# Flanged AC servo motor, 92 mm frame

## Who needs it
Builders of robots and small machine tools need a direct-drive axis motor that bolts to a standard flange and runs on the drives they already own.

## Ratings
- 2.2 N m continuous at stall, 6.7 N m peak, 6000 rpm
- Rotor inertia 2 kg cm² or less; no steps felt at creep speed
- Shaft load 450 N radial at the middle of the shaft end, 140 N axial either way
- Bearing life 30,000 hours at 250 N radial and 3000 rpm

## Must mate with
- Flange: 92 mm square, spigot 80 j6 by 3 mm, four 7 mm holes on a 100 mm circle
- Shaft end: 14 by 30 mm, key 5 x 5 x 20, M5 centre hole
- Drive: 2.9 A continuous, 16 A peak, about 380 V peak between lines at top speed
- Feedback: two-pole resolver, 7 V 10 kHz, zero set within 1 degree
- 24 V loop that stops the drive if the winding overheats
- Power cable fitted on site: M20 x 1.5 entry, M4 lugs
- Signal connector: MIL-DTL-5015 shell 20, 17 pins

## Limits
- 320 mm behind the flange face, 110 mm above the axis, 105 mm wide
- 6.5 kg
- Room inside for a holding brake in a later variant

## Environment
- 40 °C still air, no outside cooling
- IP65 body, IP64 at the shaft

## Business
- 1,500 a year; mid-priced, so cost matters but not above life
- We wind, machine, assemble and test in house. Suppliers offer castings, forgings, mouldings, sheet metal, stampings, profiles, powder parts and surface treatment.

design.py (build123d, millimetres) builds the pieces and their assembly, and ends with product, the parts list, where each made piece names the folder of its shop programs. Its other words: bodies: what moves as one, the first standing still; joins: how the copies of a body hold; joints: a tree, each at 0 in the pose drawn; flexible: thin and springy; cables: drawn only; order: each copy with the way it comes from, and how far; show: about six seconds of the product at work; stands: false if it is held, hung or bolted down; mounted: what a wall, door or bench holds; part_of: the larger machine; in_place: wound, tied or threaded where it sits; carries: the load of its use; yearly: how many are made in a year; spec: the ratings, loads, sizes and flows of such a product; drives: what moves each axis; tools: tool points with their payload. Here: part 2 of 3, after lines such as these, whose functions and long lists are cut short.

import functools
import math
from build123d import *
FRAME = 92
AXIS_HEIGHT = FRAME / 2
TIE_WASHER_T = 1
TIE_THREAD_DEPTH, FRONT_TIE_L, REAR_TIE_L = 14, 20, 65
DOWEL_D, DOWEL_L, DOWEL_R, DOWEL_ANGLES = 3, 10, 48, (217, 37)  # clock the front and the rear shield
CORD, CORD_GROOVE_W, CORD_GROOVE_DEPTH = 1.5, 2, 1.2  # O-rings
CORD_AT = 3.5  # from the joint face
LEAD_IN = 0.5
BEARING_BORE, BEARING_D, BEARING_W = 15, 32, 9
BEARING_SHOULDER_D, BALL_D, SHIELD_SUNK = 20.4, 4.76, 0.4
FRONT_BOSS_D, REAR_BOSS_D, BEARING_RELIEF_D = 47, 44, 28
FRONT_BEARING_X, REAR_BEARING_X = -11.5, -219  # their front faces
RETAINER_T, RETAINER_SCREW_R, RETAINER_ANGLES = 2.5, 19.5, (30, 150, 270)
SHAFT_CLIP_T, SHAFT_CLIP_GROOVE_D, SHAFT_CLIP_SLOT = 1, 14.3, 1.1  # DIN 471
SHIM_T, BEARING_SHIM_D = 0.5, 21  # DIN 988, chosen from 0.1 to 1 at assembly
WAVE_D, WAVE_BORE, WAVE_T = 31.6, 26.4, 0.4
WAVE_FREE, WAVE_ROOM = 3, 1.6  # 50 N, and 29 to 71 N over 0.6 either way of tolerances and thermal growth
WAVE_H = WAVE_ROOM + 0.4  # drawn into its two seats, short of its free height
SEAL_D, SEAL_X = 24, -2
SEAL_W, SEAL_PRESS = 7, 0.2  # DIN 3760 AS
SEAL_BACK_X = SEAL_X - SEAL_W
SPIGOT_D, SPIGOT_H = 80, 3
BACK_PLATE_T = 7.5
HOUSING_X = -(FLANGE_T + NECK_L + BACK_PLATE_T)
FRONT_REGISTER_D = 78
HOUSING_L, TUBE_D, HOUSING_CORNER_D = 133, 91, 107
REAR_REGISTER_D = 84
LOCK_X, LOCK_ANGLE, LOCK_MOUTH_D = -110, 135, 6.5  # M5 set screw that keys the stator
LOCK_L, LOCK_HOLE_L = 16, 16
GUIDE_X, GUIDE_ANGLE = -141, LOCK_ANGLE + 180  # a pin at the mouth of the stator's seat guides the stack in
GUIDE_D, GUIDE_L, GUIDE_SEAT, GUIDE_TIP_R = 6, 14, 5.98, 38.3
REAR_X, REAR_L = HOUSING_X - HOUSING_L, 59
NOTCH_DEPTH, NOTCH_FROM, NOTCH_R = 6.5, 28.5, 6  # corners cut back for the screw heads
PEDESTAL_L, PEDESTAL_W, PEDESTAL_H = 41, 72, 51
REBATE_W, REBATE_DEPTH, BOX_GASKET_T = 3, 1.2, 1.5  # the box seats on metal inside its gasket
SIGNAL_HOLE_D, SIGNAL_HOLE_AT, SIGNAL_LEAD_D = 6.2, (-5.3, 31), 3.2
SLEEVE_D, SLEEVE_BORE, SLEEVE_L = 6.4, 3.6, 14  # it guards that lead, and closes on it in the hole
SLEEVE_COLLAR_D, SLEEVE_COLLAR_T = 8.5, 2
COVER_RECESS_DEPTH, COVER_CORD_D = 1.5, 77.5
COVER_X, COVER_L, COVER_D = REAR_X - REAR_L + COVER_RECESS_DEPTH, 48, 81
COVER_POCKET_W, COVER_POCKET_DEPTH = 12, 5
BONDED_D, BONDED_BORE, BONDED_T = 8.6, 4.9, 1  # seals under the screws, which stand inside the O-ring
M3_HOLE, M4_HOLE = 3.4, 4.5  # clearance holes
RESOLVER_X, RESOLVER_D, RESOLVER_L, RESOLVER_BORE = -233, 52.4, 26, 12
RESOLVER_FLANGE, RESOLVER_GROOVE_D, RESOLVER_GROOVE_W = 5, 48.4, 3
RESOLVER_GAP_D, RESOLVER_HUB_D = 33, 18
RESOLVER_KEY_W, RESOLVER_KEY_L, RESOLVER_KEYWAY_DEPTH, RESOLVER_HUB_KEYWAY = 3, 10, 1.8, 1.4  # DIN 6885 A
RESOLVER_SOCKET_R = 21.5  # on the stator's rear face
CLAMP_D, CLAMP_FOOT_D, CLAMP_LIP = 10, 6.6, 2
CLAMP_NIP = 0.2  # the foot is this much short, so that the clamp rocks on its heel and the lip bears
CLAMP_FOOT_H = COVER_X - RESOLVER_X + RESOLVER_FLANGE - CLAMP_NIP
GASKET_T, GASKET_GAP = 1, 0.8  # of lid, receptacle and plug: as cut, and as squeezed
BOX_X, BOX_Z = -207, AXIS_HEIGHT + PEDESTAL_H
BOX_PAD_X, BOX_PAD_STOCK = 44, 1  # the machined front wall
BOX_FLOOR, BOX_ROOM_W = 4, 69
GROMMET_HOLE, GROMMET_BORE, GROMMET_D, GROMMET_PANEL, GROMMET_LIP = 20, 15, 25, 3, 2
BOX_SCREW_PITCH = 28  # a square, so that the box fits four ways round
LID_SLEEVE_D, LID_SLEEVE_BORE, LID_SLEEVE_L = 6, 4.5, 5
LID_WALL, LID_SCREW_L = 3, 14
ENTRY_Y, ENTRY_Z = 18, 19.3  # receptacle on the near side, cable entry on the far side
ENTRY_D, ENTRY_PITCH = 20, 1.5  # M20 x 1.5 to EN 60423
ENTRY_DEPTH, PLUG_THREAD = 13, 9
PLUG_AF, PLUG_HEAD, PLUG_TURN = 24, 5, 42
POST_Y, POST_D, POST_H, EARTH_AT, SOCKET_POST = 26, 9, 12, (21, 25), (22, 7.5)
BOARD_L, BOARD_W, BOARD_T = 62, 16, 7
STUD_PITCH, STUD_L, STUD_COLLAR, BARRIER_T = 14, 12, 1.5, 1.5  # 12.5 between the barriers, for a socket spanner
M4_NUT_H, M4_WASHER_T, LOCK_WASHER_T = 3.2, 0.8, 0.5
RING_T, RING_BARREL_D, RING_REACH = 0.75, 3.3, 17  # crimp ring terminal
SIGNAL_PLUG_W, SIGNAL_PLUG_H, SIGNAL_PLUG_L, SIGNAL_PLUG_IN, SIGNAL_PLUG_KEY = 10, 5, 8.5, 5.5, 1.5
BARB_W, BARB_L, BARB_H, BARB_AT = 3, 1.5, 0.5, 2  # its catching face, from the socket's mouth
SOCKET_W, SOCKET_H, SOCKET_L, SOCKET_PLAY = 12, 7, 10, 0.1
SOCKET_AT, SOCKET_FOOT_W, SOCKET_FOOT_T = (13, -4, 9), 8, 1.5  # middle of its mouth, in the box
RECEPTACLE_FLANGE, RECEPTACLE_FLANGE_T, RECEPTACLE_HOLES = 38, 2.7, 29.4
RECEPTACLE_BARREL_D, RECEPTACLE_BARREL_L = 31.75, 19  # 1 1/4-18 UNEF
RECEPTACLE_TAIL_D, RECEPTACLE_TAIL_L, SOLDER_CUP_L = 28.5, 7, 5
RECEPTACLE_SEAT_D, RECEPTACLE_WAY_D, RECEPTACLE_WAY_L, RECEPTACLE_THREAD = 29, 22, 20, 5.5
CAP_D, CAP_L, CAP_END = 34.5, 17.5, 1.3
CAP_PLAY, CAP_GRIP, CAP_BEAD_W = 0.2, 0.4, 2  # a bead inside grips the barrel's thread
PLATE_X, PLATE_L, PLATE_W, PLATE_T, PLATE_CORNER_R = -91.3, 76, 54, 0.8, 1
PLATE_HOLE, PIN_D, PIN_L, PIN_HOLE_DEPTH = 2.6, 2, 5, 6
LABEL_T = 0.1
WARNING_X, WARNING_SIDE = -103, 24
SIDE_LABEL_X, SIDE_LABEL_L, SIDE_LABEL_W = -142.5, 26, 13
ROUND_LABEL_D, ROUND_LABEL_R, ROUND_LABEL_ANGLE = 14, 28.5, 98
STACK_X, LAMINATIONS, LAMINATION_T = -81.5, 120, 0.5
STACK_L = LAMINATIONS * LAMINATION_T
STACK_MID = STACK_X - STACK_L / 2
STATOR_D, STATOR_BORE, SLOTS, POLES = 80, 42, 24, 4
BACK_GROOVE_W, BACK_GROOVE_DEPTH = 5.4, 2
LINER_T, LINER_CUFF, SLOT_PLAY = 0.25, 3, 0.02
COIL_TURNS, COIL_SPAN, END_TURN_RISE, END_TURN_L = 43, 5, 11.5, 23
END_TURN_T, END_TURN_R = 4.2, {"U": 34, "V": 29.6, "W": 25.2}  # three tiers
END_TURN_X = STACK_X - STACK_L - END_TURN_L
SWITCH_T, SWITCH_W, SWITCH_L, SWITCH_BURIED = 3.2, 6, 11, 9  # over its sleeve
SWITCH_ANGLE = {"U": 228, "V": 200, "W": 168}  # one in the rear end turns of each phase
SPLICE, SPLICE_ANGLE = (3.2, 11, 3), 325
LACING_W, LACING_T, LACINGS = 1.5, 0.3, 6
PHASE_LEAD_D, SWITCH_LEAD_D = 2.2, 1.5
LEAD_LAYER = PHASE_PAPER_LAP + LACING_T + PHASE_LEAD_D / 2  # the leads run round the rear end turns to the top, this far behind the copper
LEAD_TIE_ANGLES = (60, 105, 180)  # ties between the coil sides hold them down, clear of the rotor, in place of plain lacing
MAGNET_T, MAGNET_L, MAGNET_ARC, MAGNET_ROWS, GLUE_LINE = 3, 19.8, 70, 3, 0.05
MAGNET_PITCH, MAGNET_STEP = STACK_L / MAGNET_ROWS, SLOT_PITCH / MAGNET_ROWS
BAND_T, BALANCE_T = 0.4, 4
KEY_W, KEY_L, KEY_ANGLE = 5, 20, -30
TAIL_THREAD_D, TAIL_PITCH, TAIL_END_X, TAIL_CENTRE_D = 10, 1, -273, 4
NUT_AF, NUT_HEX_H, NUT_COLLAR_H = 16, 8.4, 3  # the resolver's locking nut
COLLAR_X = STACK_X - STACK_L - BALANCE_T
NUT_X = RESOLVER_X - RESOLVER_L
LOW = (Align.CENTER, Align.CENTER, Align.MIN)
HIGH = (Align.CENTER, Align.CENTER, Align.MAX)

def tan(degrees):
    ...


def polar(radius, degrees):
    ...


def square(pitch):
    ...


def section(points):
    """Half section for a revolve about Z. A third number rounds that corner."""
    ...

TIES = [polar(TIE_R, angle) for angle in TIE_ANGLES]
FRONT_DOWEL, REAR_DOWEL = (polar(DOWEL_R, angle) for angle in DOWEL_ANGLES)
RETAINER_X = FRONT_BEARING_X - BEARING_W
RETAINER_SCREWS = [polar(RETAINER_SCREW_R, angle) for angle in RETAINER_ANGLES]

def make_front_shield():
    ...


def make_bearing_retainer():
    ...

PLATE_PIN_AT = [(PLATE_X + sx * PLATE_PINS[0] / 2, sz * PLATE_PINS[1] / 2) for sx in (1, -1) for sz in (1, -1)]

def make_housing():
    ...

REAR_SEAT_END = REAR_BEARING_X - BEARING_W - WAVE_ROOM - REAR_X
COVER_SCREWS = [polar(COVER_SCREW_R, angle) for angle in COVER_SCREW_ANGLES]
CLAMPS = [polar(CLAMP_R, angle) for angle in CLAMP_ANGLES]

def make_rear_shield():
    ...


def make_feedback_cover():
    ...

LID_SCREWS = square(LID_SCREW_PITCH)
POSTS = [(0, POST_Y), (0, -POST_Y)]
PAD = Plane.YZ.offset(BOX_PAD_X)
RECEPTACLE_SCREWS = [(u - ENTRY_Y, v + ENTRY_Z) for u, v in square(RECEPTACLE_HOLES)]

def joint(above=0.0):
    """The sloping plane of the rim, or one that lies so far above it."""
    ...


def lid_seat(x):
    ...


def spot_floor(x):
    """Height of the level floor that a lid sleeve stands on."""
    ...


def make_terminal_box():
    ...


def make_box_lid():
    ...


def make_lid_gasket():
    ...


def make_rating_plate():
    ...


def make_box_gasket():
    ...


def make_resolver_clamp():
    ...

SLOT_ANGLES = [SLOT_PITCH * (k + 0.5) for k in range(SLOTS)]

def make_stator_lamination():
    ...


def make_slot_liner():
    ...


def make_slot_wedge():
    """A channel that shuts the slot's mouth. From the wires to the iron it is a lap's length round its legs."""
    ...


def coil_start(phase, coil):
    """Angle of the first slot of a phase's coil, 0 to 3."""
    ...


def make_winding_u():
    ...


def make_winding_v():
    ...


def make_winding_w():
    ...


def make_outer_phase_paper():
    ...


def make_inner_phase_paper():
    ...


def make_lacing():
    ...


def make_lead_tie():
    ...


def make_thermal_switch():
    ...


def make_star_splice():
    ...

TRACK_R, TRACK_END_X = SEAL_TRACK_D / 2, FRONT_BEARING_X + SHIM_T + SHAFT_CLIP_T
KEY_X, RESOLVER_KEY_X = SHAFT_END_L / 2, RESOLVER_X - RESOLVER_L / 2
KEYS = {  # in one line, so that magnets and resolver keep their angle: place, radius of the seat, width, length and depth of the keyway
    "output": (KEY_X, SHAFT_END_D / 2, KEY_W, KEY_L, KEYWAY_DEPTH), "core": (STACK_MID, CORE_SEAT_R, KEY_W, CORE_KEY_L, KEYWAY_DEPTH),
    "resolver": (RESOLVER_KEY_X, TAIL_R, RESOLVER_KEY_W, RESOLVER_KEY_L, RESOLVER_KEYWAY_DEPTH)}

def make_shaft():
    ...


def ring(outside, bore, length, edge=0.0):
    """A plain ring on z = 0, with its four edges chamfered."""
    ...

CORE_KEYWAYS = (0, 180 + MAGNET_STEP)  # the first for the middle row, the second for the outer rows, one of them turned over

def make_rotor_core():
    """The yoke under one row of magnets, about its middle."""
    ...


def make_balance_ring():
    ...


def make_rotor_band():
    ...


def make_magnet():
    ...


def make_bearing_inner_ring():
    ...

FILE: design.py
def make_bearing_outer_ring():
    """With its two shields, and the row of balls as one ring."""
    with BuildPart() as outer:
        add(ring(BEARING_D, BEARING_SHOULDER_D + 0.2, BEARING_W, 0.3))
        with Locations((0, 0, 0), (0, 0, BEARING_W)):
            Hole(BEARING_RELIEF_D / 2, SHIELD_SUNK)
        with Locations((0, 0, BEARING_W / 2)):
            Torus((BEARING_BORE + BEARING_D) / 4, BALL_D / 2)
    return outer.part


def make_bearing_shim():
    return ring(BEARING_SHIM_D, BEARING_BORE + 0.1, SHIM_T)


def make_resolver_shim():
    return ring(RESOLVER_HUB_D, RESOLVER_BORE, SHIM_T)


def make_shaft_circlip():
    inner, width, lug, gap = SHAFT_CLIP_GROOVE_D / 2, 2.2, 3.6, 3.3
    with BuildPart() as clip:
        with BuildSketch():
            with Locations((0, 0.2 * width)):
                Circle(inner + 0.8 * width)
            with Locations(*[polar(inner + lug / 2 - 0.1, 270 + a) for a in (-22, 22)]):
                Circle(lug / 2)
                Circle(1.7 / 2, mode=Mode.SUBTRACT)
            Circle(inner, mode=Mode.SUBTRACT)
            Rectangle(gap, 2 * inner, align=(Align.CENTER, Align.MAX), mode=Mode.SUBTRACT)
        extrude(amount=SHAFT_CLIP_T)
    return clip.part


def make_wave_washer():
    wave = (WAVE_H - WAVE_T) / 2
    rims = [Edge.make_spline([(*polar(d / 2, a), wave + wave * math.cos(math.radians(3 * a))) for a in range(0, 360, 10)], periodic=True) for d in (WAVE_BORE, WAVE_D)]
    with BuildPart() as washer:
        extrude(Face.make_surface_from_curves(*rims), amount=WAVE_T, dir=(0, 0, 1))
    return washer.part


def make_shaft_seal():
    """Its back and dust lip lie on z = 0. The sprung lip opens toward +z, against the oil or water outside the motor."""
    r, out = TRACK_R, (SEAL_D + SEAL_PRESS) / 2
    case = [(out - 0.3, 0), (out, 0.6), (out, SEAL_W - 0.7), (out - 0.3, SEAL_W), (out - 1.1, SEAL_W), (out - 1.2, 2)]
    lip = [(r + 2, 2), (r + 1.8, 3.5), (r + 1.8, 5.4), (r + 2.4, 5.8), (r + 2.2, 6.5), (r + 1.5, 6.5), (r, 5), (r + 1.2, 2)]
    dust_lip = [(r + 1.2, 1.3), (r, 0.7), (r, 0.3), (r + 1.4, 0)]
    with BuildPart() as seal:
        revolve(section(case + lip + dust_lip), Axis.Z)
        with Locations((0, 0, 4.8)):  # garter spring
            Torus(r + 2.2, 0.5)
    return seal.part


def o_ring(bore):
    with BuildPart() as cord:
        Torus((bore + CORD) / 2, CORD / 2)
    return cord.part


def make_front_o_ring():
    return o_ring(FRONT_REGISTER_D - 2 * CORD)


def make_rear_o_ring():
    return o_ring(REAR_REGISTER_D - 2 * CORD)


def make_cover_o_ring():
    return o_ring(COVER_CORD_D - CORD)


def parallel_key(name):
    """DIN 6885 A."""
    _, _, width, length, _ = KEYS[name]
    with BuildPart() as key:
        with BuildSketch():
            SlotOverall(length, width)
        extrude(amount=width)
        chamfer(key.edges().filter_by(Axis.Z, reverse=True), 0.06 * width)
    return key.part


def make_key():
    return parallel_key("output")


def make_core_key():
    return parallel_key("core")


def make_resolver_key():
    return parallel_key("resolver")


def plug_outline(play):
    with BuildSketch() as outline:
        Rectangle(SIGNAL_PLUG_W + 2 * play, SIGNAL_PLUG_H + 2 * play)
        chamfer(outline.vertices().sort_by_distance((SIGNAL_PLUG_W, -SIGNAL_PLUG_H, 0))[0], SIGNAL_PLUG_KEY)
    return outline.sketch


def make_signal_plug():
    """It points toward +z, and the mouth of its socket lies on z = 0."""
    with BuildPart() as plug:
        extrude(Plane.XY.offset(SIGNAL_PLUG_IN) * plug_outline(0), amount=SIGNAL_PLUG_L, dir=(0, 0, -1))
        with BuildSketch(Plane.YZ):
            Polygon((SIGNAL_PLUG_H / 2, BARB_AT), (SIGNAL_PLUG_H / 2 + BARB_H, BARB_AT), (SIGNAL_PLUG_H / 2, BARB_AT + BARB_L), align=None)
        extrude(amount=BARB_W / 2, both=True)
    return plug.part


def socket_body():
    """Its mouth lies on z = 0, with a window for the plug's barb."""
    with BuildPart() as body:
        Box(SOCKET_W, SOCKET_H, SOCKET_L, align=LOW)
        extrude(plug_outline(SOCKET_PLAY), amount=SIGNAL_PLUG_IN, dir=(0, 0, 1), mode=Mode.SUBTRACT)
        with Locations((0, SOCKET_H / 2, BARB_AT - SOCKET_PLAY)):
            Box(BARB_W + 2 * SOCKET_PLAY, SOCKET_H, BARB_L + 2 * SOCKET_PLAY, align=LOW, mode=Mode.SUBTRACT)
    return body.part


BOX_SOCKET = Plane(SOCKET_AT, x_dir=(0, 1, 0), z_dir=(1, 0, 0))
RESOLVER_SOCKET = Plane((-RESOLVER_SOCKET_R, SOCKET_L / 2, -RESOLVER_L - SOCKET_W / 2), x_dir=(0, 0, -1), z_dir=(0, -1, 0))


def make_signal_socket():
    """With a foot for one screw. It is drawn from the middle of the box's underside."""
    with BuildPart() as socket:
        add(BOX_SOCKET * socket_body())
        with BuildSketch(Plane.XY.offset(POST_H)):
            with Locations(SOCKET_POST):
                Circle(SOCKET_FOOT_W / 2)
                Rectangle(SOCKET_FOOT_W, SOCKET_FOOT_W, align=(Align.CENTER, Align.MAX))
                Circle(M4_HOLE / 2, mode=Mode.SUBTRACT)
        extrude(amount=SOCKET_FOOT_T)
    return socket.part


def make_resolver_stator():
    """Case with clamping groove, sine and cosine stack, the outer half of the rotary transformer, and a socket."""
    out, gap, groove = RESOLVER_D / 2, RESOLVER_GAP_D / 2 + 0.2, RESOLVER_GROOVE_D / 2
    case = [(out - 0.3, 0), (out, -0.3), (out, -RESOLVER_FLANGE), (groove, -RESOLVER_FLANGE), (groove, -RESOLVER_FLANGE - RESOLVER_GROOVE_W),
            (out, -RESOLVER_FLANGE - RESOLVER_GROOVE_W), (out, -RESOLVER_L)]
    poles = [(gap, -RESOLVER_L), (gap, -17), (gap + 5, -17), (gap + 5, -14), (gap + 1, -14), (gap + 1, -11), (gap, -11), (gap, -4), (gap + 1, -4), (gap + 1, 0)]
    with BuildPart() as stator:
        revolve(section(case + poles), Axis.Z)
        add(RESOLVER_SOCKET * socket_body())
    return stator.part


def make_resolver_rotor():
    """Keyed hollow hub with a wound, slotted stack and the transformer's spool."""
    bore, hub, gap = RESOLVER_BORE / 2, RESOLVER_HUB_D / 2, RESOLVER_GAP_D / 2
    stack = [(bore, 0), (hub, 0), (hub, -1), (gap - 2, -1), (gap - 2, -4), (gap, -4), (gap, -11), (gap - 2, -11), (gap - 2, -14), (hub, -14)]
    spool = [(hub, -17), (gap, -17), (gap, -19), (gap - 2, -19), (gap - 2, -23), (gap, -23), (gap, -25), (hub, -25), (hub, -RESOLVER_L), (bore, -RESOLVER_L)]
    with BuildPart() as rotor:
        revolve(section(stack + spool), Axis.Z)
        with PolarLocations(gap, 20):
            Box(3, 0.8, 2 * 12, mode=Mode.SUBTRACT)
        Box(bore + RESOLVER_HUB_KEYWAY, RESOLVER_KEY_W + 0.02, RESOLVER_L, align=(Align.MIN, Align.CENTER, Align.MAX), mode=Mode.SUBTRACT)
    return rotor.part


RECEPTACLE_PINS = [(0, 0), *(polar(4.6, a) for a in range(0, 360, 72)), *(polar(9, 360 * k / 11) for k in range(11))]


def receptacle_flange(thickness):
    with BuildPart() as flange:
        with BuildSketch():
            RectangleRounded(RECEPTACLE_FLANGE, RECEPTACLE_FLANGE, 3.5)
            with Locations(*square(RECEPTACLE_HOLES)):
                Circle(3.2 / 2, mode=Mode.SUBTRACT)
        extrude(amount=thickness)
    return flange.part


def make_receptacle():
    mouth = RECEPTACLE_FLANGE_T + RECEPTACLE_BARREL_L
    with BuildPart() as receptacle:
        add(receptacle_flange(RECEPTACLE_FLANGE_T))
        Cylinder(RECEPTACLE_BARREL_D / 2, mouth, align=LOW)
        Cylinder(RECEPTACLE_TAIL_D / 2, RECEPTACLE_TAIL_L, align=HIGH)
        with Locations((0, 0, mouth)):
            Hole(27 / 2, 15)
            with Locations((0, 13.5)):  # polarising key
                Box(2.2, 2.4, 15, align=HIGH)
        with Locations(*[(x, y, -RECEPTACLE_TAIL_L - SOLDER_CUP_L) for x, y in RECEPTACLE_PINS]):
            Cylinder(1.6 / 2, RECEPTACLE_TAIL_L + SOLDER_CUP_L + mouth - 6, align=LOW)
    return receptacle.part


def make_receptacle_gasket():
    with BuildPart() as gasket:
        add(receptacle_flange(GASKET_T))
        Hole(RECEPTACLE_SEAT_D / 2)
    return gasket.part


def make_dust_cap():
    """Its inner floor lies on z = 0."""
    with BuildPart() as cap:
        with Locations((0, 0, CAP_END)):
            Cylinder(CAP_D / 2, CAP_L, align=HIGH)
        fillet(cap.edges().group_by(Axis.Z)[-1], 0.6)
        bore, bead, mouth = (RECEPTACLE_BARREL_D + CAP_PLAY) / 2, (RECEPTACLE_BARREL_D - CAP_GRIP) / 2, CAP_END - CAP_L
        inside = [(bore, mouth), (bead, mouth + 1.5), (bead, mouth + 1.5 + CAP_BEAD_W), (bore, mouth + 3 + CAP_BEAD_W), (bore, 0)]
        revolve(section([(0, mouth), *inside, (0, 0)]), Axis.Z, mode=Mode.SUBTRACT)
    return cap.part


def hexagon(across_flats, height):
    """A hexagon on z = 0 with its upper corners turned off."""
    with BuildPart() as head:
        with BuildSketch():
            RegularPolygon(across_flats / 2, 6, major_radius=False)
        extrude(amount=height)
        Cone(0.48 * across_flats + height / tan(30), 0.48 * across_flats, height, align=LOW, mode=Mode.INTERSECT)
    return head.part


def make_entry_plug():
    with BuildPart() as plug:
        Cylinder(ENTRY_D / 2, PLUG_THREAD, align=HIGH)
        chamfer(plug.edges().group_by(Axis.Z)[0], 1)
        Cylinder(ENTRY_D / 2 - 3, PLUG_THREAD, align=HIGH, mode=Mode.SUBTRACT)
        add(hexagon(PLUG_AF, PLUG_HEAD))
    return plug.part


def make_plug_washer():
    return ring(PLUG_AF, ENTRY_D, GASKET_T)


def make_grommet():
    """The top of its groove lies on z = 0."""
    with BuildPart() as grommet:
        with Locations((0, 0, GROMMET_LIP / 2), (0, 0, -GROMMET_PANEL - GROMMET_LIP / 2)):
            Cylinder(GROMMET_D / 2, GROMMET_LIP)
        fillet(grommet.edges().filter_by(GeomType.CIRCLE), 0.4 * GROMMET_LIP)
        Cylinder(GROMMET_HOLE / 2, GROMMET_PANEL, align=HIGH)
        Hole(GROMMET_BORE / 2)
    return grommet.part


def make_lead_sleeve():
    with BuildPart() as sleeve:
        Cylinder(SLEEVE_D / 2, SLEEVE_L, align=LOW)
        chamfer(sleeve.edges().group_by(Axis.Z)[-1], LEAD_IN)
        Cylinder(SLEEVE_COLLAR_D / 2, SLEEVE_COLLAR_T, align=HIGH)
        Hole(SLEEVE_BORE / 2)
    return sleeve.part


def make_lid_sleeve():
    with BuildPart() as sleeve:
        add(ring(LID_SLEEVE_D, LID_SLEEVE_BORE, LID_SLEEVE_L, 0.15))
        Box(LID_SLEEVE_D, 0.6, 2 * LID_SLEEVE_L, align=(Align.MAX, Align.CENTER, Align.CENTER), mode=Mode.SUBTRACT)
    return sleeve.part


STUDS = {"U": STUD_PITCH, "V": 0, "W": -STUD_PITCH}


def make_terminal_board():
    with BuildPart() as board:
        with BuildSketch():
            RectangleRounded(BOARD_W, BOARD_L, 4)
        extrude(amount=BOARD_T)
        with Locations(*[(0, k * STUD_PITCH, BOARD_T) for k in (-1.5, -0.5, 0.5, 1.5)]):  # creepage barriers
            Box(BOARD_W, BARRIER_T, STUD_L, align=LOW)
        with Locations(*POSTS):
            Hole(M4_HOLE / 2)
    return board.part


def make_terminal_stud():
    with BuildPart() as stud:
        Cylinder(8 / 2, STUD_COLLAR, align=HIGH)
        Cylinder(4 / 2, STUD_L, align=LOW)
    return stud.part


def make_ring_terminal():
    with BuildPart() as terminal:
        with BuildSketch():
            Circle(8 / 2)
            Rectangle(7, 2.8, align=(Align.MIN, Align.CENTER))
            Circle(4.3 / 2, mode=Mode.SUBTRACT)
        extrude(amount=RING_T)
        with BuildSketch(Plane.YZ.offset(6.2)):
            with Locations((0, RING_BARREL_D / 2)):
                Circle(RING_BARREL_D / 2)
        extrude(amount=RING_REACH - 6.2)
    return terminal.part


def shank(d, length):
    with BuildPart() as body:
        Cylinder(d / 2, length, align=HIGH)
        chamfer(body.edges().group_by(Axis.Z)[0], 0.12 * d)
    return body.part


def cap_screw(d, length):
    """ISO 4762."""
    head, key = {3: (5.5, 2.5), 4: (7, 3), 5: (8.5, 4)}[d]
    with BuildPart() as screw:
        Cylinder(head / 2, d, align=LOW)
        chamfer(screw.edges().group_by(Axis.Z)[-1], 0.08 * d)
        add(shank(d, length))
        with BuildSketch(Plane.XY.offset(d)):
            RegularPolygon(key / 2, 6, major_radius=False)
        extrude(amount=-0.55 * d, mode=Mode.SUBTRACT)
    return screw.part


def pan_screw(d, length):
    """ISO 7045."""
    head, high = {3: (5.6, 2.4), 4: (8, 3.1)}[d]
    with BuildPart() as screw:
        Cylinder(head / 2, high, align=LOW)
        fillet(screw.edges().group_by(Axis.Z)[-1], 0.55 * high)
        add(shank(d, length))
        with Locations(Pos(0, 0, high), Pos(0, 0, high) * Rot(0, 0, 90)):
            Box(d, 0.22 * d, 0.6 * high, align=HIGH, mode=Mode.SUBTRACT)
    return screw.part


def nut(d, across_flats, height):
    with BuildPart() as body:
        add(hexagon(across_flats, height))
        Hole(d / 2)
    return body.part


def make_front_screw():
    return cap_screw(5, FRONT_TIE_L)


def make_rear_screw():
    return cap_screw(5, REAR_TIE_L)


def make_shield_washer():
    return ring(9, 5.3, TIE_WASHER_T)


def make_cover_screw():
    return cap_screw(4, 50)


def make_box_screw():
    return cap_screw(4, 10)


def make_retainer_screw():
    return cap_screw(3, 8)


def make_socket_screw():
    return pan_screw(4, 8)


def make_lid_screw():
    return pan_screw(4, LID_SCREW_L)


def make_board_screw():
    return pan_screw(4, 12)


def make_earth_screw():
    return pan_screw(4, 8)


def make_clamp_screw():
    return pan_screw(3, 10)


def make_receptacle_screw():
    return pan_screw(3, 8)


def make_terminal_washer():
    return ring(9, 4.3, M4_WASHER_T)


def make_lock_washer():
    return ring(7, 4.3, LOCK_WASHER_T)


def make_bonded_seal():
    return ring(BONDED_D, BONDED_BORE, BONDED_T)


def make_terminal_nut():
    return nut(4, 7, M4_NUT_H)


def make_resolver_nut():
    with BuildPart() as body:
        add(hexagon(NUT_AF, NUT_HEX_H))
        Cylinder(NUT_AF / 2 - 0.5, NUT_HEX_H + NUT_COLLAR_H, align=LOW)
        fillet(body.edges().group_by(Axis.Z)[-1], 1.1)
        Hole(TAIL_THREAD_D / 2)
    return body.part


def make_stator_set_screw():
    with BuildPart() as screw:
        add(shank(5, LOCK_L))
        with BuildSketch():
            RegularPolygon(2.5 / 2, 6, major_radius=False)
        extrude(amount=-3, mode=Mode.SUBTRACT)
    return screw.part


def parallel_pin(d, length):
    """ISO 2338."""
    with BuildPart() as pin:
        Cylinder(d / 2, length, align=LOW)
        chamfer(pin.edges().filter_by(GeomType.CIRCLE), 0.1 * d)
    return pin.part


def make_dowel():
    return parallel_pin(DOWEL_D, DOWEL_L)


def make_guide_pin():
    return parallel_pin(GUIDE_D, GUIDE_L)


def make_drive_pin():
    with BuildPart() as pin:
        with BuildSketch(Plane.XZ):
            with BuildLine():
                TangentArc((0, 1.2), (3.5 / 2, 0), tangent=(1, 0))
                Polyline((3.5 / 2, 0), (0, 0), (0, 1.2))
            make_face()
        revolve(axis=Axis.Z)
        add(shank(PIN_D, PIN_L))
    return pin.part


def make_warning_label():
    """A triangle that lies on the housing's tube, about +X."""
    with BuildPart() as label:
        with BuildSketch(Plane.YZ) as outline:
            RegularPolygon(WARNING_SIDE / math.sqrt(3), 3, rotation=90)
            fillet(outline.vertices(), 2.5)
        extrude(amount=FRAME)
        with Locations((0, 0, -WARNING_SIDE)):
            add(ring(TUBE_D + 2 * LABEL_T, TUBE_D, 2 * WARNING_SIDE), mode=Mode.INTERSECT)
    return label.part


def make_side_label():
    with BuildPart() as label:
        with BuildSketch(Plane.YZ):
            RectangleRounded(SIDE_LABEL_W, SIDE_LABEL_L, 1)
        extrude(amount=FRAME)
        with Locations((0, 0, -SIDE_LABEL_L)):
            add(ring(TUBE_D + 2 * LABEL_T, TUBE_D, 2 * SIDE_LABEL_L), mode=Mode.INTERSECT)
    return label.part


def make_flange_label():
    with BuildPart() as label:
        Cylinder(ROUND_LABEL_D / 2, LABEL_T, align=LOW)
    return label.part


# ================================================================ Assembly

def on_axis(x, angle=0):
    """The place of a piece on the motor's axis."""
    return Plane((x, 0, AXIS_HEIGHT), x_dir=(0, 1, 0), z_dir=(1, 0, 0)).location * Rot(0, 0, angle)


def rearward(x, at=(0, 0)):
    """The place of a screw, washer or nut whose head points to the rear."""
    return on_axis(x) * Pos(*at) * Rot(180, 0, 0)


def radial(x, angle, radius):
    """A place whose Z points away from the axis, and whose X lies along it."""
    return on_axis(x, angle) * Plane((radius, 0, 0), x_dir=(0, 0, 1), z_dir=(1, 0, 0)).location


def in_keyway(name):
    x, seat_r, _, _, depth = KEYS[name]
    return radial(x, KEY_ANGLE, seat_r - depth)


def core_place(row):
    """The middle row sits on its first keyway. The outer ones sit on their second, and so lie a step before and behind it."""
    return on_axis(STACK_MID - row * MAGNET_PITCH, KEY_ANGLE) * Rot(180 * (row > 0), 0, 0) * Rot(0, 0, -CORE_KEYWAYS[abs(row)])


IN_BOX = Pos(BOX_X, 0, BOX_Z)
ON_PAD = IN_BOX * PAD.location
SQUEEZE = (GASKET_T - GASKET_GAP) / 2
STUD_FOOT = POST_H + BOARD_T + STUD_COLLAR
STUD_CLAMP = STUD_FOOT + RING_T + M4_NUT_H + M4_WASHER_T  # where the supply's lugs go
COVER_SEAT_X = COVER_X - COVER_L + COVER_POCKET_DEPTH
LOCKED = [  # under the screws of box and lid, the studs' top nuts and the earth screw
    *[(*at, BOX_FLOOR) for at in square(BOX_SCREW_PITCH)], *[(x, y, lid_seat(x)) for x, y in LID_SCREWS],
    *[(0, y, STUD_CLAMP) for y in STUDS.values()], (*EARTH_AT, POST_H + M4_WASHER_T)]
END_TURN_MIDS = [STACK_MID + way * (STACK_L + END_TURN_RISE + END_TURN_L) / 2 for way in (1, -1)]
LACED = [(x, angle) for x in END_TURN_MIDS for angle in range(0, 360, 360 // LACINGS) if x > STACK_MID or angle not in LEAD_TIE_ANGLES]
ROWS = (-1, 0, 1)
MAGNETS = [(STACK_MID - row * MAGNET_PITCH, KEY_ANGLE + pole * 360 / POLES + row * MAGNET_STEP) for row in ROWS for pole in range(POLES)]  # north and south in turn

if __name__ == "__main__":
    lamination, liner, wedge, lacing, magnet = make_stator_lamination(), make_slot_liner(), make_slot_wedge(), make_lacing(), make_magnet()
    assembly = Compound(children=[
        on_axis(HOUSING_X) * make_housing(),  # Housing-1
        on_axis(0) * make_front_shield(),  # Front shield-1
        on_axis(REAR_X) * make_rear_shield(),  # Rear shield-1
        on_axis(COVER_X) * make_feedback_cover(),  # Feedback cover-1
        *[on_axis(x - DOWEL_L / 2) * Pos(*at) * make_dowel() for x, at in ((HOUSING_X, FRONT_DOWEL), (REAR_X, REAR_DOWEL))],  # Dowel
        radial(GUIDE_X, GUIDE_ANGLE, GUIDE_TIP_R) * make_guide_pin(),  # Guide pin-1
        on_axis(HOUSING_X - CORD_AT) * make_front_o_ring(),  # Front O-ring-1
        on_axis(REAR_X + CORD_AT) * make_rear_o_ring(),  # Rear O-ring-1
        on_axis(COVER_X + CORD_GROOVE_DEPTH / 2) * make_cover_o_ring(),  # Cover O-ring-1
        *[on_axis(HOUSING_X + BACK_PLATE_T) * Pos(*at) * make_shield_washer() for at in TIES],  # Shield washer
        *[rearward(REAR_X - REAR_L + NOTCH_DEPTH, at) * make_shield_washer() for at in TIES],  # Shield washer
        *[on_axis(HOUSING_X + BACK_PLATE_T + TIE_WASHER_T) * Pos(*at) * make_front_screw() for at in TIES],  # Front screw
        *[rearward(REAR_X - REAR_L + NOTCH_DEPTH - TIE_WASHER_T, at) * make_rear_screw() for at in TIES],  # Rear screw
        *[rearward(COVER_SEAT_X, at) * make_bonded_seal() for at in COVER_SCREWS],  # Bonded seal
        *[rearward(COVER_SEAT_X - BONDED_T, at) * make_cover_screw() for at in COVER_SCREWS],  # Cover screw
        *[on_axis(STACK_X - k * LAMINATION_T) * lamination for k in range(LAMINATIONS)],  # Stator lamination
        *[on_axis(STACK_X + LINER_CUFF, angle) * liner for angle in SLOT_ANGLES],  # Slot liner
        *[on_axis(STACK_X + LINER_CUFF, angle) * wedge for angle in SLOT_ANGLES],  # Slot wedge
        on_axis(STACK_MID) * make_winding_u(),  # Winding U-1
        on_axis(STACK_MID) * make_winding_v(),  # Winding V-1
        on_axis(STACK_MID) * make_winding_w(),  # Winding W-1
        *[on_axis(x) * make_outer_phase_paper() for x in END_TURN_MIDS],  # Outer phase paper
        *[on_axis(x) * make_inner_phase_paper() for x in END_TURN_MIDS],  # Inner phase paper
        *[on_axis(x, angle) * lacing for x, angle in LACED],  # Lacing
        *[on_axis(END_TURN_MIDS[1], angle) * make_lead_tie() for angle in LEAD_TIE_ANGLES],  # Lead tie
        *[on_axis(END_TURN_X + SWITCH_BURIED, angle) * Pos(END_TURN_R[phase], 0) * make_thermal_switch() for phase, angle in SWITCH_ANGLE.items()],  # Thermal switch
        on_axis(END_TURN_X, SPLICE_ANGLE) * Pos(END_TURN_R["V"], 0) * make_star_splice(),  # Star splice-1
        radial(LOCK_X, LOCK_ANGLE, STATOR_D / 2 - BACK_GROOVE_DEPTH + LOCK_L) * make_stator_set_screw(),  # Stator set screw-1
        on_axis(0, KEY_ANGLE) * make_shaft(),  # Shaft-1
        in_keyway("output") * make_key(),  # Key-1
        in_keyway("core") * make_core_key(),  # Core key-1
        in_keyway("resolver") * make_resolver_key(),  # Resolver key-1
        *[core_place(row) * make_rotor_core() for row in ROWS],  # Rotor core
        *[on_axis(x) * make_balance_ring() for x in (STACK_X, COLLAR_X)],  # Balance ring
        *[on_axis(x, angle) * magnet for x, angle in MAGNETS],  # Magnet
        on_axis(COLLAR_X + BALANCE_T / 2) * make_rotor_band(),  # Rotor band-1
        *[on_axis(x - BEARING_W) * make_bearing_inner_ring() for x in (FRONT_BEARING_X, REAR_BEARING_X)],  # Bearing inner ring
        *[on_axis(x - BEARING_W) * make_bearing_outer_ring() for x in (FRONT_BEARING_X, REAR_BEARING_X)],  # Bearing outer ring
        *[on_axis(x) * make_shaft_circlip() for x in (FRONT_BEARING_X + SHIM_T, REAR_BEARING_X - BEARING_W - SHAFT_CLIP_T)],  # Shaft circlip
        on_axis(FRONT_BEARING_X) * make_bearing_shim(),  # Bearing shim-1
        on_axis(RETAINER_X) * make_bearing_retainer(),  # Bearing retainer-1
        *[rearward(RETAINER_X - RETAINER_T, at) * make_retainer_screw() for at in RETAINER_SCREWS],  # Retainer screw
        on_axis(REAR_X + REAR_SEAT_END - (WAVE_H - WAVE_ROOM) / 2) * make_wave_washer(),  # Wave washer-1
        on_axis(SEAL_BACK_X) * make_shaft_seal(),  # Shaft seal-1
        on_axis(RESOLVER_X) * make_resolver_stator(),  # Resolver stator-1
        on_axis(RESOLVER_X, KEY_ANGLE) * make_resolver_rotor(),  # Resolver rotor-1
        on_axis(RESOLVER_X) * make_resolver_shim(),  # Resolver shim-1
        rearward(NUT_X) * make_resolver_nut(),  # Resolver nut-1
        *[rearward(COVER_X - CLAMP_NIP, at) * make_resolver_clamp() for at in CLAMPS],  # Resolver clamp
        *[rearward(COVER_X - CLAMP_NIP - CLAMP_FOOT_H - CLAMP_LIP, at) * make_clamp_screw() for at in CLAMPS],  # Clamp screw
        on_axis(COVER_X) * Pos(*SIGNAL_HOLE_AT) * make_lead_sleeve(),  # Lead sleeve-1
        *[place * make_signal_plug() for place in (on_axis(RESOLVER_X) * RESOLVER_SOCKET.location, IN_BOX * BOX_SOCKET.location)],  # Signal plug
        IN_BOX * make_signal_socket(),  # Signal socket-1
        IN_BOX * Pos(*SOCKET_POST, POST_H + SOCKET_FOOT_T) * make_socket_screw(),  # Socket screw-1
        IN_BOX * Pos(0, 0, -(REBATE_DEPTH + BOX_GASKET_T) / 2) * make_box_gasket(),  # Box gasket-1

        IN_BOX * make_terminal_box(),  # Terminal box-1
        IN_BOX * Pos(0, 0, BOX_FLOOR) * make_grommet(),  # Grommet-1
        *[IN_BOX * Pos(*at) * make_lock_washer() for at in LOCKED],  # Lock washer
        *[IN_BOX * Pos(*at, BOX_FLOOR + LOCK_WASHER_T) * make_box_screw() for at in square(BOX_SCREW_PITCH)],  # Box screw
        IN_BOX * Pos(0, 0, POST_H) * make_terminal_board(),  # Terminal board-1
        *[IN_BOX * Pos(0, y, STUD_FOOT) * make_terminal_stud() for y in STUDS.values()],  # Terminal stud
        *[IN_BOX * Pos(*at, POST_H + BOARD_T) * make_board_screw() for at in POSTS],  # Board screw
        *[IN_BOX * Pos(0, y, STUD_FOOT) * Rot(0, 0, 180) * make_ring_terminal() for y in STUDS.values()],  # Ring terminal
        *[IN_BOX * Pos(0, y, z) * make_terminal_nut() for z in (STUD_FOOT + RING_T, STUD_CLAMP + LOCK_WASHER_T) for y in STUDS.values()],  # Terminal nut
        *[IN_BOX * Pos(0, y, STUD_FOOT + RING_T + M4_NUT_H) * make_terminal_washer() for y in STUDS.values()],  # Terminal washer
        IN_BOX * Pos(*EARTH_AT, POST_H) * make_terminal_washer(),  # Terminal washer-4
        IN_BOX * Pos(*EARTH_AT, POST_H + M4_WASHER_T + LOCK_WASHER_T) * make_earth_screw(),  # Earth screw-1
        ON_PAD * Pos(-ENTRY_Y, ENTRY_Z, -SQUEEZE) * make_receptacle_gasket(),  # Receptacle gasket-1
        ON_PAD * Pos(-ENTRY_Y, ENTRY_Z, GASKET_GAP) * make_receptacle(),  # Receptacle-1
        *[ON_PAD * Pos(*at, GASKET_GAP + RECEPTACLE_FLANGE_T) * make_receptacle_screw() for at in RECEPTACLE_SCREWS],  # Receptacle screw
        ON_PAD * Pos(-ENTRY_Y, ENTRY_Z, GASKET_GAP + RECEPTACLE_FLANGE_T + RECEPTACLE_BARREL_L) * make_dust_cap(),  # Dust cap-1
        ON_PAD * Pos(ENTRY_Y, ENTRY_Z, -SQUEEZE) * make_plug_washer(),  # Plug washer-1
        ON_PAD * Pos(ENTRY_Y, ENTRY_Z, GASKET_GAP) * Rot(0, 0, PLUG_TURN) * make_entry_plug(),  # Entry plug-1
        *[IN_BOX * Pos(x, y, spot_floor(x)) * make_lid_sleeve() for x, y in LID_SCREWS],  # Lid sleeve
        IN_BOX * joint(-SQUEEZE).location * make_lid_gasket(),  # Lid gasket-1
        IN_BOX * make_box_lid(),  # Box lid-1
        *[IN_BOX * Pos(x, y, lid_seat(x) + LOCK_WASHER_T) * make_lid_screw() for x, y in LID_SCREWS],  # Lid screw
        Pos(PLATE_X, -FRAME / 2, AXIS_HEIGHT) * Rot(90, 0, 0) * make_rating_plate(),  # Rating plate-1
        *[Pos(x, -FRAME / 2 - PLATE_T, AXIS_HEIGHT + z) * Rot(90, 0, 0) * make_drive_pin() for x, z in PLATE_PIN_AT],  # Drive pin
        on_axis(WARNING_X, 90) * make_warning_label(),  # Warning label-1
        on_axis(SIDE_LABEL_X, 180) * make_side_label(),  # Side label-1
        on_axis(SPIGOT_H, ROUND_LABEL_ANGLE) * Pos(ROUND_LABEL_R, 0) * make_flange_label(),  # Flange label-1
    ])


# ================================================================ Product

def copies(name, count, first=1):
    return [f"{name}-{k}" for k in range(first, first + count)]


def put(names, way, travel):
    return {"put": [names] if isinstance(names, str) else names, "from": list(way), "travel": travel}


def lead(d, finish, corners):
    """A lead in the frame. Its corners are (x, y, height above the axis), each bent to 3.2 diameters."""
    points = [Vector(x, y, z + AXIS_HEIGHT) for x, y, z in corners]
    ways = [(b - a).normalized() for a, b in zip(points, points[1:])]
    through = [(points[0], ways[0])]
    for corner, before, after in zip(points[1:], ways, ways[1:]):
        reach = 3.2 * d * tan(before.get_angle(after) / 2)
        through += [(corner - before * reach, before), (corner + after * reach, after)]
    through.append((points[-1], ways[-1]))
    return {"d": d, "finish": finish, "through": [["frame", list(at), list(way)] for at, way in through]}


def to_the_top(radius, start, y):
    """Corners of a lead that runs round the rear end turns, under their ties, from an angle to where it leaves them, at y."""
    sweep = math.degrees(math.acos(y / radius)) - start
    steps = round(abs(sweep) / 20)
    return [(END_TURN_X - LEAD_LAYER, *polar(radius, start + sweep * (k + 1) / steps)) for k in range(steps)]


def phase_lead(phase, finish, y):
    """From the first coil of a phase round to the top, back and up through the grommet, under the board and round to its ring terminal."""
    tier, start = END_TURN_R[phase], coil_start(phase, 0)
    tied = [(END_TURN_X, *polar(tier, start)), *to_the_top(tier, start, y)]
    back, under, barrel = BOX_X - RING_REACH - 8.5, PEDESTAL_H + 8, PEDESTAL_H + STUD_FOOT + RING_BARREL_D / 2
    return lead(PHASE_LEAD_D, finish, [*tied, (BOX_X + 1, y, END_TURN_R["U"]), (BOX_X + 1, y, under),
                                       (back, y / 2 + STUDS[phase] / 3, under), (back, STUDS[phase], barrel), (BOX_X - RING_REACH, STUDS[phase], barrel)])


def star_tail(phase, along):
    """From the last coil of a phase, round the end turns to the star point."""
    radius, angle, over = END_TURN_R[phase], coil_start(phase, POLES - 1), END_TURN_X - 7
    start, end = polar(radius, angle), polar(END_TURN_R["V"], SPLICE_ANGLE + along)
    round_by = [(over, *polar(radius, (angle + SPLICE_ANGLE) / 2))] if angle - SPLICE_ANGLE > 45 else []
    return lead(1, "white plastic", [(END_TURN_X, *start), (over, *start), *round_by, (over, *end), (END_TURN_X - SPLICE[2], *end)])


def switch_end(phase, side, back=0):
    """One of a thermal switch's two terminals, or a point so far behind it."""
    radius = END_TURN_R[phase]
    return (END_TURN_X + SWITCH_BURIED - SWITCH_L - back, *polar(radius, SWITCH_ANGLE[phase] + side * math.degrees(SWITCH_W / 4 / radius)))


def switch_link(first, second):
    return lead(SWITCH_LEAD_D, "white plastic", [switch_end(first, 1), switch_end(first, 1, 5.5), switch_end(second, -1, 5.5), switch_end(second, -1)])


def switch_lead(phase, side, back):
    """From one end of the chain of switches, in a bow so far behind it, round to the top, and up the signal side of the grommet to the plug."""
    y, apart = SOCKET_AT[1] + 1.5, side * (SWITCH_LEAD_D / 2 + 0.1)
    lane, angle, bow = END_TURN_R["U"] + apart, SWITCH_ANGLE[phase] - 16, switch_end(phase, side, back)
    tied = [switch_end(phase, side), bow, (bow[0], *polar(lane, angle)), *to_the_top(lane, angle, y)]
    rise, high = BOX_X + 3 + apart, PEDESTAL_H + SOCKET_AT[2] - apart
    return lead(SWITCH_LEAD_D, "white plastic", [*tied, (rise, y, lane), (rise, y, high), (BOX_X + SOCKET_AT[0] - PLUG_OUT, y, high)])


def resolver_lead():
    """From the plug on the resolver, in a bow that lets the stator be turned, through the bearing wall and up to the plug in the box."""
    x, y, high = NUT_X - SOCKET_W / 2, SIGNAL_HOLE_AT[0], PEDESTAL_H + SOCKET_AT[2]
    return lead(SIGNAL_LEAD_D, "grey plastic", [(x, -RESOLVER_SOCKET_R, SOCKET_L / 2 + PLUG_OUT), (x, -RESOLVER_SOCKET_R, 22), (x, *SIGNAL_HOLE_AT),
                                                (BOX_X - 1, *SIGNAL_HOLE_AT), (BOX_X - 1, y, high), (BOX_X + SOCKET_AT[0] - PLUG_OUT, y, high)])


def pigtail(way, pin):
    """One core from the back of the box's socket to its solder cup on the receptacle."""
    back = BOX_X + SOCKET_AT[0] + SOCKET_L
    start, cup = (SOCKET_AT[1] - 3 + way // 2 * 2, PEDESTAL_H + SOCKET_AT[2] - 1 + way % 2 * 2), (pin[0] - ENTRY_Y, CUP_Z + pin[1])
    turn = (back + CUP_X) / 2 + (1.5, -1.5)[way % 2]  # the lower row crosses in front of the upper one
    return lead(1, "grey plastic", [(back, *start), (turn, *start), (turn, *cup), (CUP_X, *cup)])


def thread(male, d, pitch, start, end):
    return [{"male": male, "d": d, "pitch": pitch, "from": [0, 0, start], "to": [0, 0, end]}]


FRONT, BACK, UP, NEAR = (1, 0, 0), (-1, 0, 0), (0, 0, 1), (0, -1, 0)
KEYWAY_UP = (0, *polar(1, KEY_ANGLE))
BLACK = "#1b1c1d paint"  # the flange face, the spigot, joint faces and fits are masked and stay bare; one finish a piece
PATCH = "with locking patch"  # DIN 267-28
LAMINATION, LINER, WEDGE = copies("Stator lamination", LAMINATIONS), copies("Slot liner", SLOTS), copies("Slot wedge", SLOTS)
WINDING = [f"Winding {phase}-1" for phase in "UVW"]
PAPERS = copies("Outer phase paper", 2), copies("Inner phase paper", 2)
MAGNET, LACING, LEAD_TIES = copies("Magnet", len(MAGNETS)), copies("Lacing", len(LACED)), copies("Lead tie", len(LEAD_TIE_ANGLES))
SLOT_WINDING = [f"Winding {'UWV'[k // 2 % 3]}-1" for k in range(SLOTS)]
CUP_X, CUP_Z = BOX_X + BOX_PAD_X + GASKET_GAP - RECEPTACLE_TAIL_L - SOLDER_CUP_L, PEDESTAL_H + ENTRY_Z
PLUG_OUT = SIGNAL_PLUG_L - SIGNAL_PLUG_IN
WIRED_PINS = [RECEPTACLE_PINS[k] for k in (14, 12, 11, 10, 16, 9, 6, 7)]
CORES, SWITCHES, LID_SLEEVES = copies("Rotor core", MAGNET_ROWS), copies("Thermal switch", 3), copies("Lid sleeve", 4)
BEARING = {"bought": "deep groove ball bearing 6002-2Z C3, 15 x 32 x 9, greased for life", "material": "bearing steel 100Cr6", "finish": "bright steel"}
RESOLVER = "brushless resolver, size 21, 2 poles, hollow shaft 12 with keyway, 7 V 10 kHz, with keyed socket"
TERMINALS = "motor terminal board, 3 studs M4, 690 V 20 A"
PHASE_PAPER = {"bought": "aramid paper tape 0.18 x 15.5, class H", "material": "card", "finish": "#e8e0c4 plastic", "grams": 0.5}
LACING_TAPE = {"bought": "polyester lacing tape 1.5 x 0.3", "material": "fabric", "finish": "#d9c9a0 fabric", "grams": 0.03}
# Only the wire is bought: the maker winds the coils and draws them in
MAGNET_WIRE = {"bought": f"enamelled copper wire 0.63 mm, class F, wound in as 4 coils of {COIL_TURNS} turns", "material": "copper", "finish": "copper", "grams": 124}

product = {
    "name": "Flanged AC servo motor, 92 mm frame, 2.2 N m",
    "yearly": 1500,
    "pieces": {
        "Housing": {"folder": "housing", "material": "aluminium 6063-T6", "finish": BLACK},
        "Front shield": {"folder": "front_shield", "material": "aluminium A356", "finish": BLACK},
        "Rear shield": {"folder": "rear_shield", "material": "aluminium A356", "finish": BLACK},
        "Feedback cover": {"folder": "feedback_cover", "material": "aluminium A356", "finish": BLACK},
        "Terminal box": {"folder": "terminal_box", "material": "aluminium A356", "finish": BLACK},
        "Box lid": {"folder": "box_lid", "material": "aluminium A356", "finish": BLACK},
        "Box gasket": {"folder": "box_gasket", "material": "rubber NBR", "finish": "black rubber"},
        "Lid gasket": {"folder": "lid_gasket", "material": "rubber NBR", "finish": "black rubber"},
        "Rating plate": {"folder": "rating_plate", "material": "aluminium 5052-H32", "finish": "#353032 paint"},
        "Stator lamination": {"folder": "stator_lamination", "material": "electrical steel M400-50A", "finish": "steel"},
        "Slot liner": {"folder": "slot_liner", "material": "PET", "finish": "#e8e0c4 plastic", "flexible": True},
        "Slot wedge": {"folder": "slot_wedge", "material": "PET", "finish": "#e8e0c4 plastic", "flexible": True},
        "Shaft": {"folder": "shaft", "material": "steel C45", "finish": "#8a3d38 paint"},  # only its end is lacquered
        "Rotor core": {"folder": "rotor_core", "material": "sintered steel", "finish": "steel"},
        "Bearing retainer": {"folder": "bearing_retainer", "material": "mild steel S235", "finish": "zinc steel"},
        "Balance ring": {"folder": "balance_ring", "material": "stainless steel 303", "finish": "stainless steel"},
        "Resolver clamp": {"folder": "resolver_clamp", "material": "free-cutting steel 11SMnPb30", "finish": "zinc steel"},
        "Winding U": MAGNET_WIRE,
        "Winding V": MAGNET_WIRE,
        "Winding W": MAGNET_WIRE,
        "Outer phase paper": PHASE_PAPER,
        "Inner phase paper": PHASE_PAPER,
        "Lacing": LACING_TAPE,
        "Lead tie": LACING_TAPE,
        "Thermal switch": {"bought": "bimetal winding protector, opens at 155 C, 250 V 2.5 A, body and leads double sleeved, 4 kV to the winding", "finish": "white plastic", "grams": 1},
        "Star splice": {"bought": "insulated crimp splice, 1.5 mm2, 600 V", "finish": "black plastic", "grams": 0.5},
        "Magnet": {"bought": "arc magnet, neodymium N35UH, 180 C, 40 x 34.1 x 19.8, 70 degrees", "material": "neodymium", "finish": "nickel", "grams": 10},
        "Rotor band": {"bought": "glass banding tape with epoxy resin", "material": "fabric", "finish": "#c9b56a plastic", "grams": 6},
        "Bearing inner ring": {**BEARING, "grams": 9},
        "Bearing outer ring": {**BEARING, "grams": 21},
        "Shaft circlip": {"bought": "shaft circlip DIN 471 15 x 1, groove 14.3 x 1.1", "material": "spring steel", "finish": "blackened spring steel", "grams": 0.7, "flexible": True},
        "Bearing shim": {"bought": "shim ring 15 x 21 x 0.5, steel, DIN 988", "material": "steel strip, cold rolled", "finish": "steel", "grams": 0.66},
        "Resolver shim": {"bought": "shim ring 12 x 18 x 0.5, steel, DIN 988", "material": "steel strip, cold rolled", "finish": "steel", "grams": 0.56},
        "Wave washer": {"bought": f"wave spring washer for a 32 mm bearing, 31.6 x 26.4 x 0.4, free {WAVE_FREE}, 50 N at {WAVE_ROOM}", "material": "spring steel",
                        "finish": "bright steel", "grams": 0.74, "flexible": True},
        "Shaft seal": {"bought": "rotary shaft seal 15 x 24 x 7, type AS, nbr, greased between its lips", "material": "rubber NBR", "finish": "black rubber", "grams": 4},
        "Front O-ring": {"bought": "ORING 75x1.5"},
        "Rear O-ring": {"bought": "ORING 81x1.5"},
        "Cover O-ring": {"bought": "ORING 76x1.5"},
        "Key": {"bought": "parallel key DIN6885 A 5 x 5 x 20, steel C45", "material": "steel C45", "finish": "bright steel", "grams": 3.7},
        "Core key": {"bought": "parallel key DIN6885 A 5 x 5 x 56, steel C45", "material": "steel C45", "finish": "bright steel", "grams": 10.7},
        "Resolver key": {"bought": "parallel key DIN6885 A 3 x 3 x 10, steel C45", "material": "steel C45", "finish": "bright steel", "grams": 0.66},
        "Resolver stator": {"bought": RESOLVER, "material": "steel", "finish": "steel", "grams": 160},
        "Resolver rotor": {"bought": RESOLVER, "material": "steel", "finish": "#4d5a44 paint", "grams": 80},
        "Resolver nut": {"bought": "ISO10511 M10x1"},
        "Terminal board": {"bought": TERMINALS, "material": "bakelite", "finish": "#c9b98f plastic", "grams": 12},
        "Terminal stud": {"bought": TERMINALS, "material": "brass", "finish": "brass", "grams": 2, "threads": thread(True, 4, 0.7, 0, STUD_L)},
        "Terminal nut": {"bought": "ISO4032 M4", "finish": "brass"},
        "Terminal washer": {"bought": "ISO7089 M4", "finish": "brass"},
        "Ring terminal": {"bought": "crimp ring terminal M4, 0.5-1.5 mm2, 19 A", "material": "copper, tinned", "finish": "tin", "grams": 0.6},
        "Earth screw": {"bought": "ISO7045 M4x8", "finish": "brass"},
        "Lock washer": {"bought": "ribbed safety washer M4, 4.3 x 7 x 0.5", "material": "spring steel", "finish": "blackened steel", "grams": 0.1},
        "Grommet": {"bought": "silicone grommet for a 20 mm hole, 20 x 15, 3 mm panel, 180 C", "material": "silicone", "finish": "black rubber", "grams": 2,
                    "flexible": True},  # it is folded to go into its hole
        "Lead sleeve": {"bought": "silicone cable bush with collar, 3.6 x 6.4 x 14", "material": "silicone", "finish": "black rubber", "grams": 0.5},
        "Signal plug": {"bought": "keyed latching plug, 2 x 4 ways, 2 mm pitch, crimp contacts, 250 V 2 A", "material": "PA6", "finish": "white plastic", "grams": 0.6},
        "Signal socket": {"bought": "keyed socket with mounting foot, 2 x 4 ways, 2 mm pitch, 250 V 2 A", "material": "PA6", "finish": "white plastic", "grams": 1},
        "Receptacle": {"bought": "box receptacle MS3102E20-29P, 17 pins, 500 V 13 A", "material": "aluminium", "finish": BLACK, "grams": 38},
        "Receptacle gasket": {"bought": "flange gasket for MIL-DTL-5015 shell 20, 1 mm", "material": "rubber CR", "finish": "black rubber", "grams": 1},
        "Dust cap": {"bought": "push-on dust cap for shell 20", "material": "LDPE", "finish": "#222324 plastic", "grams": 3.5, "flexible": True},
        "Entry plug": {"bought": "hexagon blanking plug M20x1.5, polyamide", "material": "PA6", "finish": "#222324 plastic", "grams": 4.5,
                       "threads": thread(True, ENTRY_D, ENTRY_PITCH, 0, -PLUG_THREAD)},
        "Plug washer": {"bought": "entry thread seal M20, 20 x 24 x 1", "material": "rubber CR", "finish": "black rubber", "grams": 0.2},
        "Front screw": {"bought": f"ISO4762 M5x{FRONT_TIE_L}", "finish": "blackened steel"},
        "Rear screw": {"bought": f"ISO4762 M5x{REAR_TIE_L}", "finish": "blackened steel"},
        "Shield washer": {"bought": "ribbed safety washer M5, heavy, 5.3 x 9 x 1", "material": "spring steel", "finish": "blackened steel", "grams": 0.3},
        "Cover screw": {"bought": f"ISO4762 M4x50 {PATCH}", "finish": "blackened steel"},
        "Bonded seal": {"bought": "bonded seal M4, 4.9 x 8.6 x 1, nitrile", "material": "steel", "finish": "blackened steel", "grams": 0.25},
        "Box screw": {"bought": "ISO4762 M4x10"},
        "Board screw": {"bought": f"ISO7045 M4x12 {PATCH}"},
        "Lid screw": {"bought": f"ISO7045 M4x{LID_SCREW_L}", "finish": "blackened steel"},
        "Lid sleeve": {"bought": "slotted spring pin sleeve (compression limiter) 6 x 4.5 x 5, zinc flake", "material": "spring steel", "finish": "zinc steel", "grams": 0.45},
        "Retainer screw": {"bought": f"ISO4762 M3x8 {PATCH}"},
        "Socket screw": {"bought": f"ISO7045 M4x8 {PATCH}"},
        "Clamp screw": {"bought": f"ISO7045 M3x10 {PATCH}"},
        "Receptacle screw": {"bought": f"ISO7045 M3x8 {PATCH}", "finish": "blackened steel"},
        "Stator set screw": {"bought": f"ISO4026 M5x{LOCK_L} with sealing and locking coat", "finish": "blackened steel"},  # DIN 267-27
        "Dowel": {"bought": f"ISO2338 {DOWEL_D}x{DOWEL_L}"},
        "Guide pin": {"bought": f"ISO2338 {GUIDE_D}x{GUIDE_L}"},  # pressed in with sealant
        "Drive pin": {"bought": "grooved pin 2 x 5, round head, steel, ISO 8746", "material": "mild steel", "finish": "zinc steel", "grams": 0.18},
        "Warning label": {"bought": "self-adhesive warning triangle, hot surface, ISO 7010 W017, 24 mm, 150 C", "material": "PET", "finish": "#e6dc3c plastic", "grams": 0.04},
        "Side label": {"bought": "self-adhesive label 26 x 13", "material": "PET", "finish": "white plastic", "grams": 0.05},
        "Flange label": {"bought": "self-adhesive label, 14 round", "material": "PET", "finish": "#e6d5d8 plastic", "grams": 0.02},
    },
    "bodies": {
        "frame": ["Housing-1"],
        "rotor": ["Shaft-1", "Key-1", "Core key-1", *CORES, *copies("Balance ring", 2), *MAGNET, "Rotor band-1", *copies("Bearing inner ring", 2),
                  "Bearing shim-1", *copies("Shaft circlip", 2), "Resolver shim-1", "Resolver key-1", "Resolver rotor-1", "Resolver nut-1"],
    },
    "joins": [
        *[[a, b, "glue"] for a, b in zip(LAMINATION, LAMINATION[1:])],  # bonding varnish, baked under pressure
        *[[name, "Housing-1", "press"] for name in LAMINATION],  # the housing is shrunk on at 150 C
        # Impregnating varnish bonds the whole wound stator, and the lacing goes round all three phases; one partner each is listed
        *[[name, winding, "glue"] for names in (LINER, WEDGE) for name, winding in zip(names, SLOT_WINDING)],
        *[[name, "Winding V-1", "glue"] for names in PAPERS for name in names],
        *[[name, LAMINATION[LAMINATIONS // 2], "glue"] for name in LINER],
        *[[name, WINDING[0], "tie"] for name in (*LACING, *LEAD_TIES)],
        *[[name, winding, "glue"] for name, winding in zip(SWITCHES, WINDING)], ["Star splice-1", "Winding V-1", "glue"],
        # The balance rings go on hot, before the magnets
        *[[name, "Shaft-1", "press"] for name in (*CORES, *copies("Balance ring", 2), *copies("Bearing inner ring", 2), "Key-1", "Core key-1", "Resolver key-1")],
        *[[name, CORES[k // POLES], "glue"] for k, name in enumerate(MAGNET)],
        *[["Rotor band-1", name, "glue"] for name in (*MAGNET, *copies("Balance ring", 2))],
        *[[name, "Housing-1", "press"] for name in (*copies("Dowel", 2), "Guide pin-1", *copies("Drive pin", 4))],
        *[[name, "Terminal box-1", "press"] for name in LID_SLEEVES],
        ["Signal plug-1", "Resolver stator-1", "snap"], ["Signal plug-2", "Signal socket-1", "snap"],
        ["Shaft seal-1", "Front shield-1", "press"], ["Dust cap-1", "Receptacle-1", "press"], ["Lead sleeve-1", "Rear shield-1", "press"],
        ["Grommet-1", "Terminal box-1", "snap"],  # its lips spring out on both sides of the floor
        ["Warning label-1", "Housing-1", "glue"], ["Side label-1", "Housing-1", "glue"], ["Flange label-1", "Front shield-1", "glue"],
    ],
    "joints": [{"name": "shaft", "type": "hinge", "on": "frame", "moves": "rotor", "at": [0, 0, AXIS_HEIGHT], "axis": [1, 0, 0]}],
    # 64 V peak per 1000 rpm is 0.75 N m per A: 2.2 N m at 2.9 A. 6000 rpm at most. Direct drive, no brake.
    "drives": [{"joint": "shaft", "by": ["Winding W-1", "Magnet-5"], "rated": 2.2, "peak": 6.7, "speed": 36000, "brake": False}],
    # The front bearing takes 1.15 times the radial shaft load. The preload is under 0.3 of that, where a C3 bearing's life doesn't count it (ISO 281).
    # For 30,000 hours: 450 N radial to 800 rpm, 290 N at 3000, 230 N at 6000; or 140 N axial, either way, to 5000 rpm.
    "tools": [{"on": "Shaft-1", "at": [KEY_X, 0, AXIS_HEIGHT], "payload_kg": 45}],
    # Supply rails. All come from the servo drive in its cabinet, which also holds the fuses, the current limit and the stop circuit.
    #   Power: three phases, 380 V peak back EMF at 6000 rpm, 2.9 A continuous, 16 A peak. The user's cable and gland take the place of
    #          the M20 plug, and go to studs U, V, W and the earth screw. 1.5 mm2 leads run from the studs to the windings, whose other
    #          ends meet in the star splice. The phases start 0, 120 and 240 electrical degrees round the stator.
    #   Earth: from the earth screw through the bare joint faces of box, shields, housing and cover; the lid through its four sleeves.
    #   Resolver: 7 V 10 kHz 60 mA on pins A and B, cosine on C and E, sine on D and F; one lead of three twisted pairs, plugged at both ends.
    #   Thermal switches: the drive's 24 V 10 mA enable loop on pins S and T, through the plug in the box and all three switches in series.
    #          Each opens at 155 C and stops the drive. They guard against lasting overload and a held stall; a current peak heats the wire
    #          too fast for them, and the drive's I2t limit ends it within a second. Their sleeves part the loop from the power circuit.
    "cables": [
        phase_lead("U", "red plastic", 6.1), phase_lead("V", "yellow plastic", 3.8), phase_lead("W", "blue plastic", 1.5),
        star_tail("U", -6), star_tail("V", 6), star_tail("W", 0),
        switch_lead("W", -1, 5.5), switch_link("W", "V"), switch_link("V", "U"), switch_lead("U", 1, 7.5),
        resolver_lead(), *[pigtail(way, pin) for way, pin in enumerate(WIRED_PINS)],
    ],
    "order": [
        put("Housing-1", UP, 10),
        put("Dowel-1", FRONT, 10), put("Dowel-2", BACK, 10), put("Guide pin-1", (0, *polar(1, GUIDE_ANGLE)), 20),
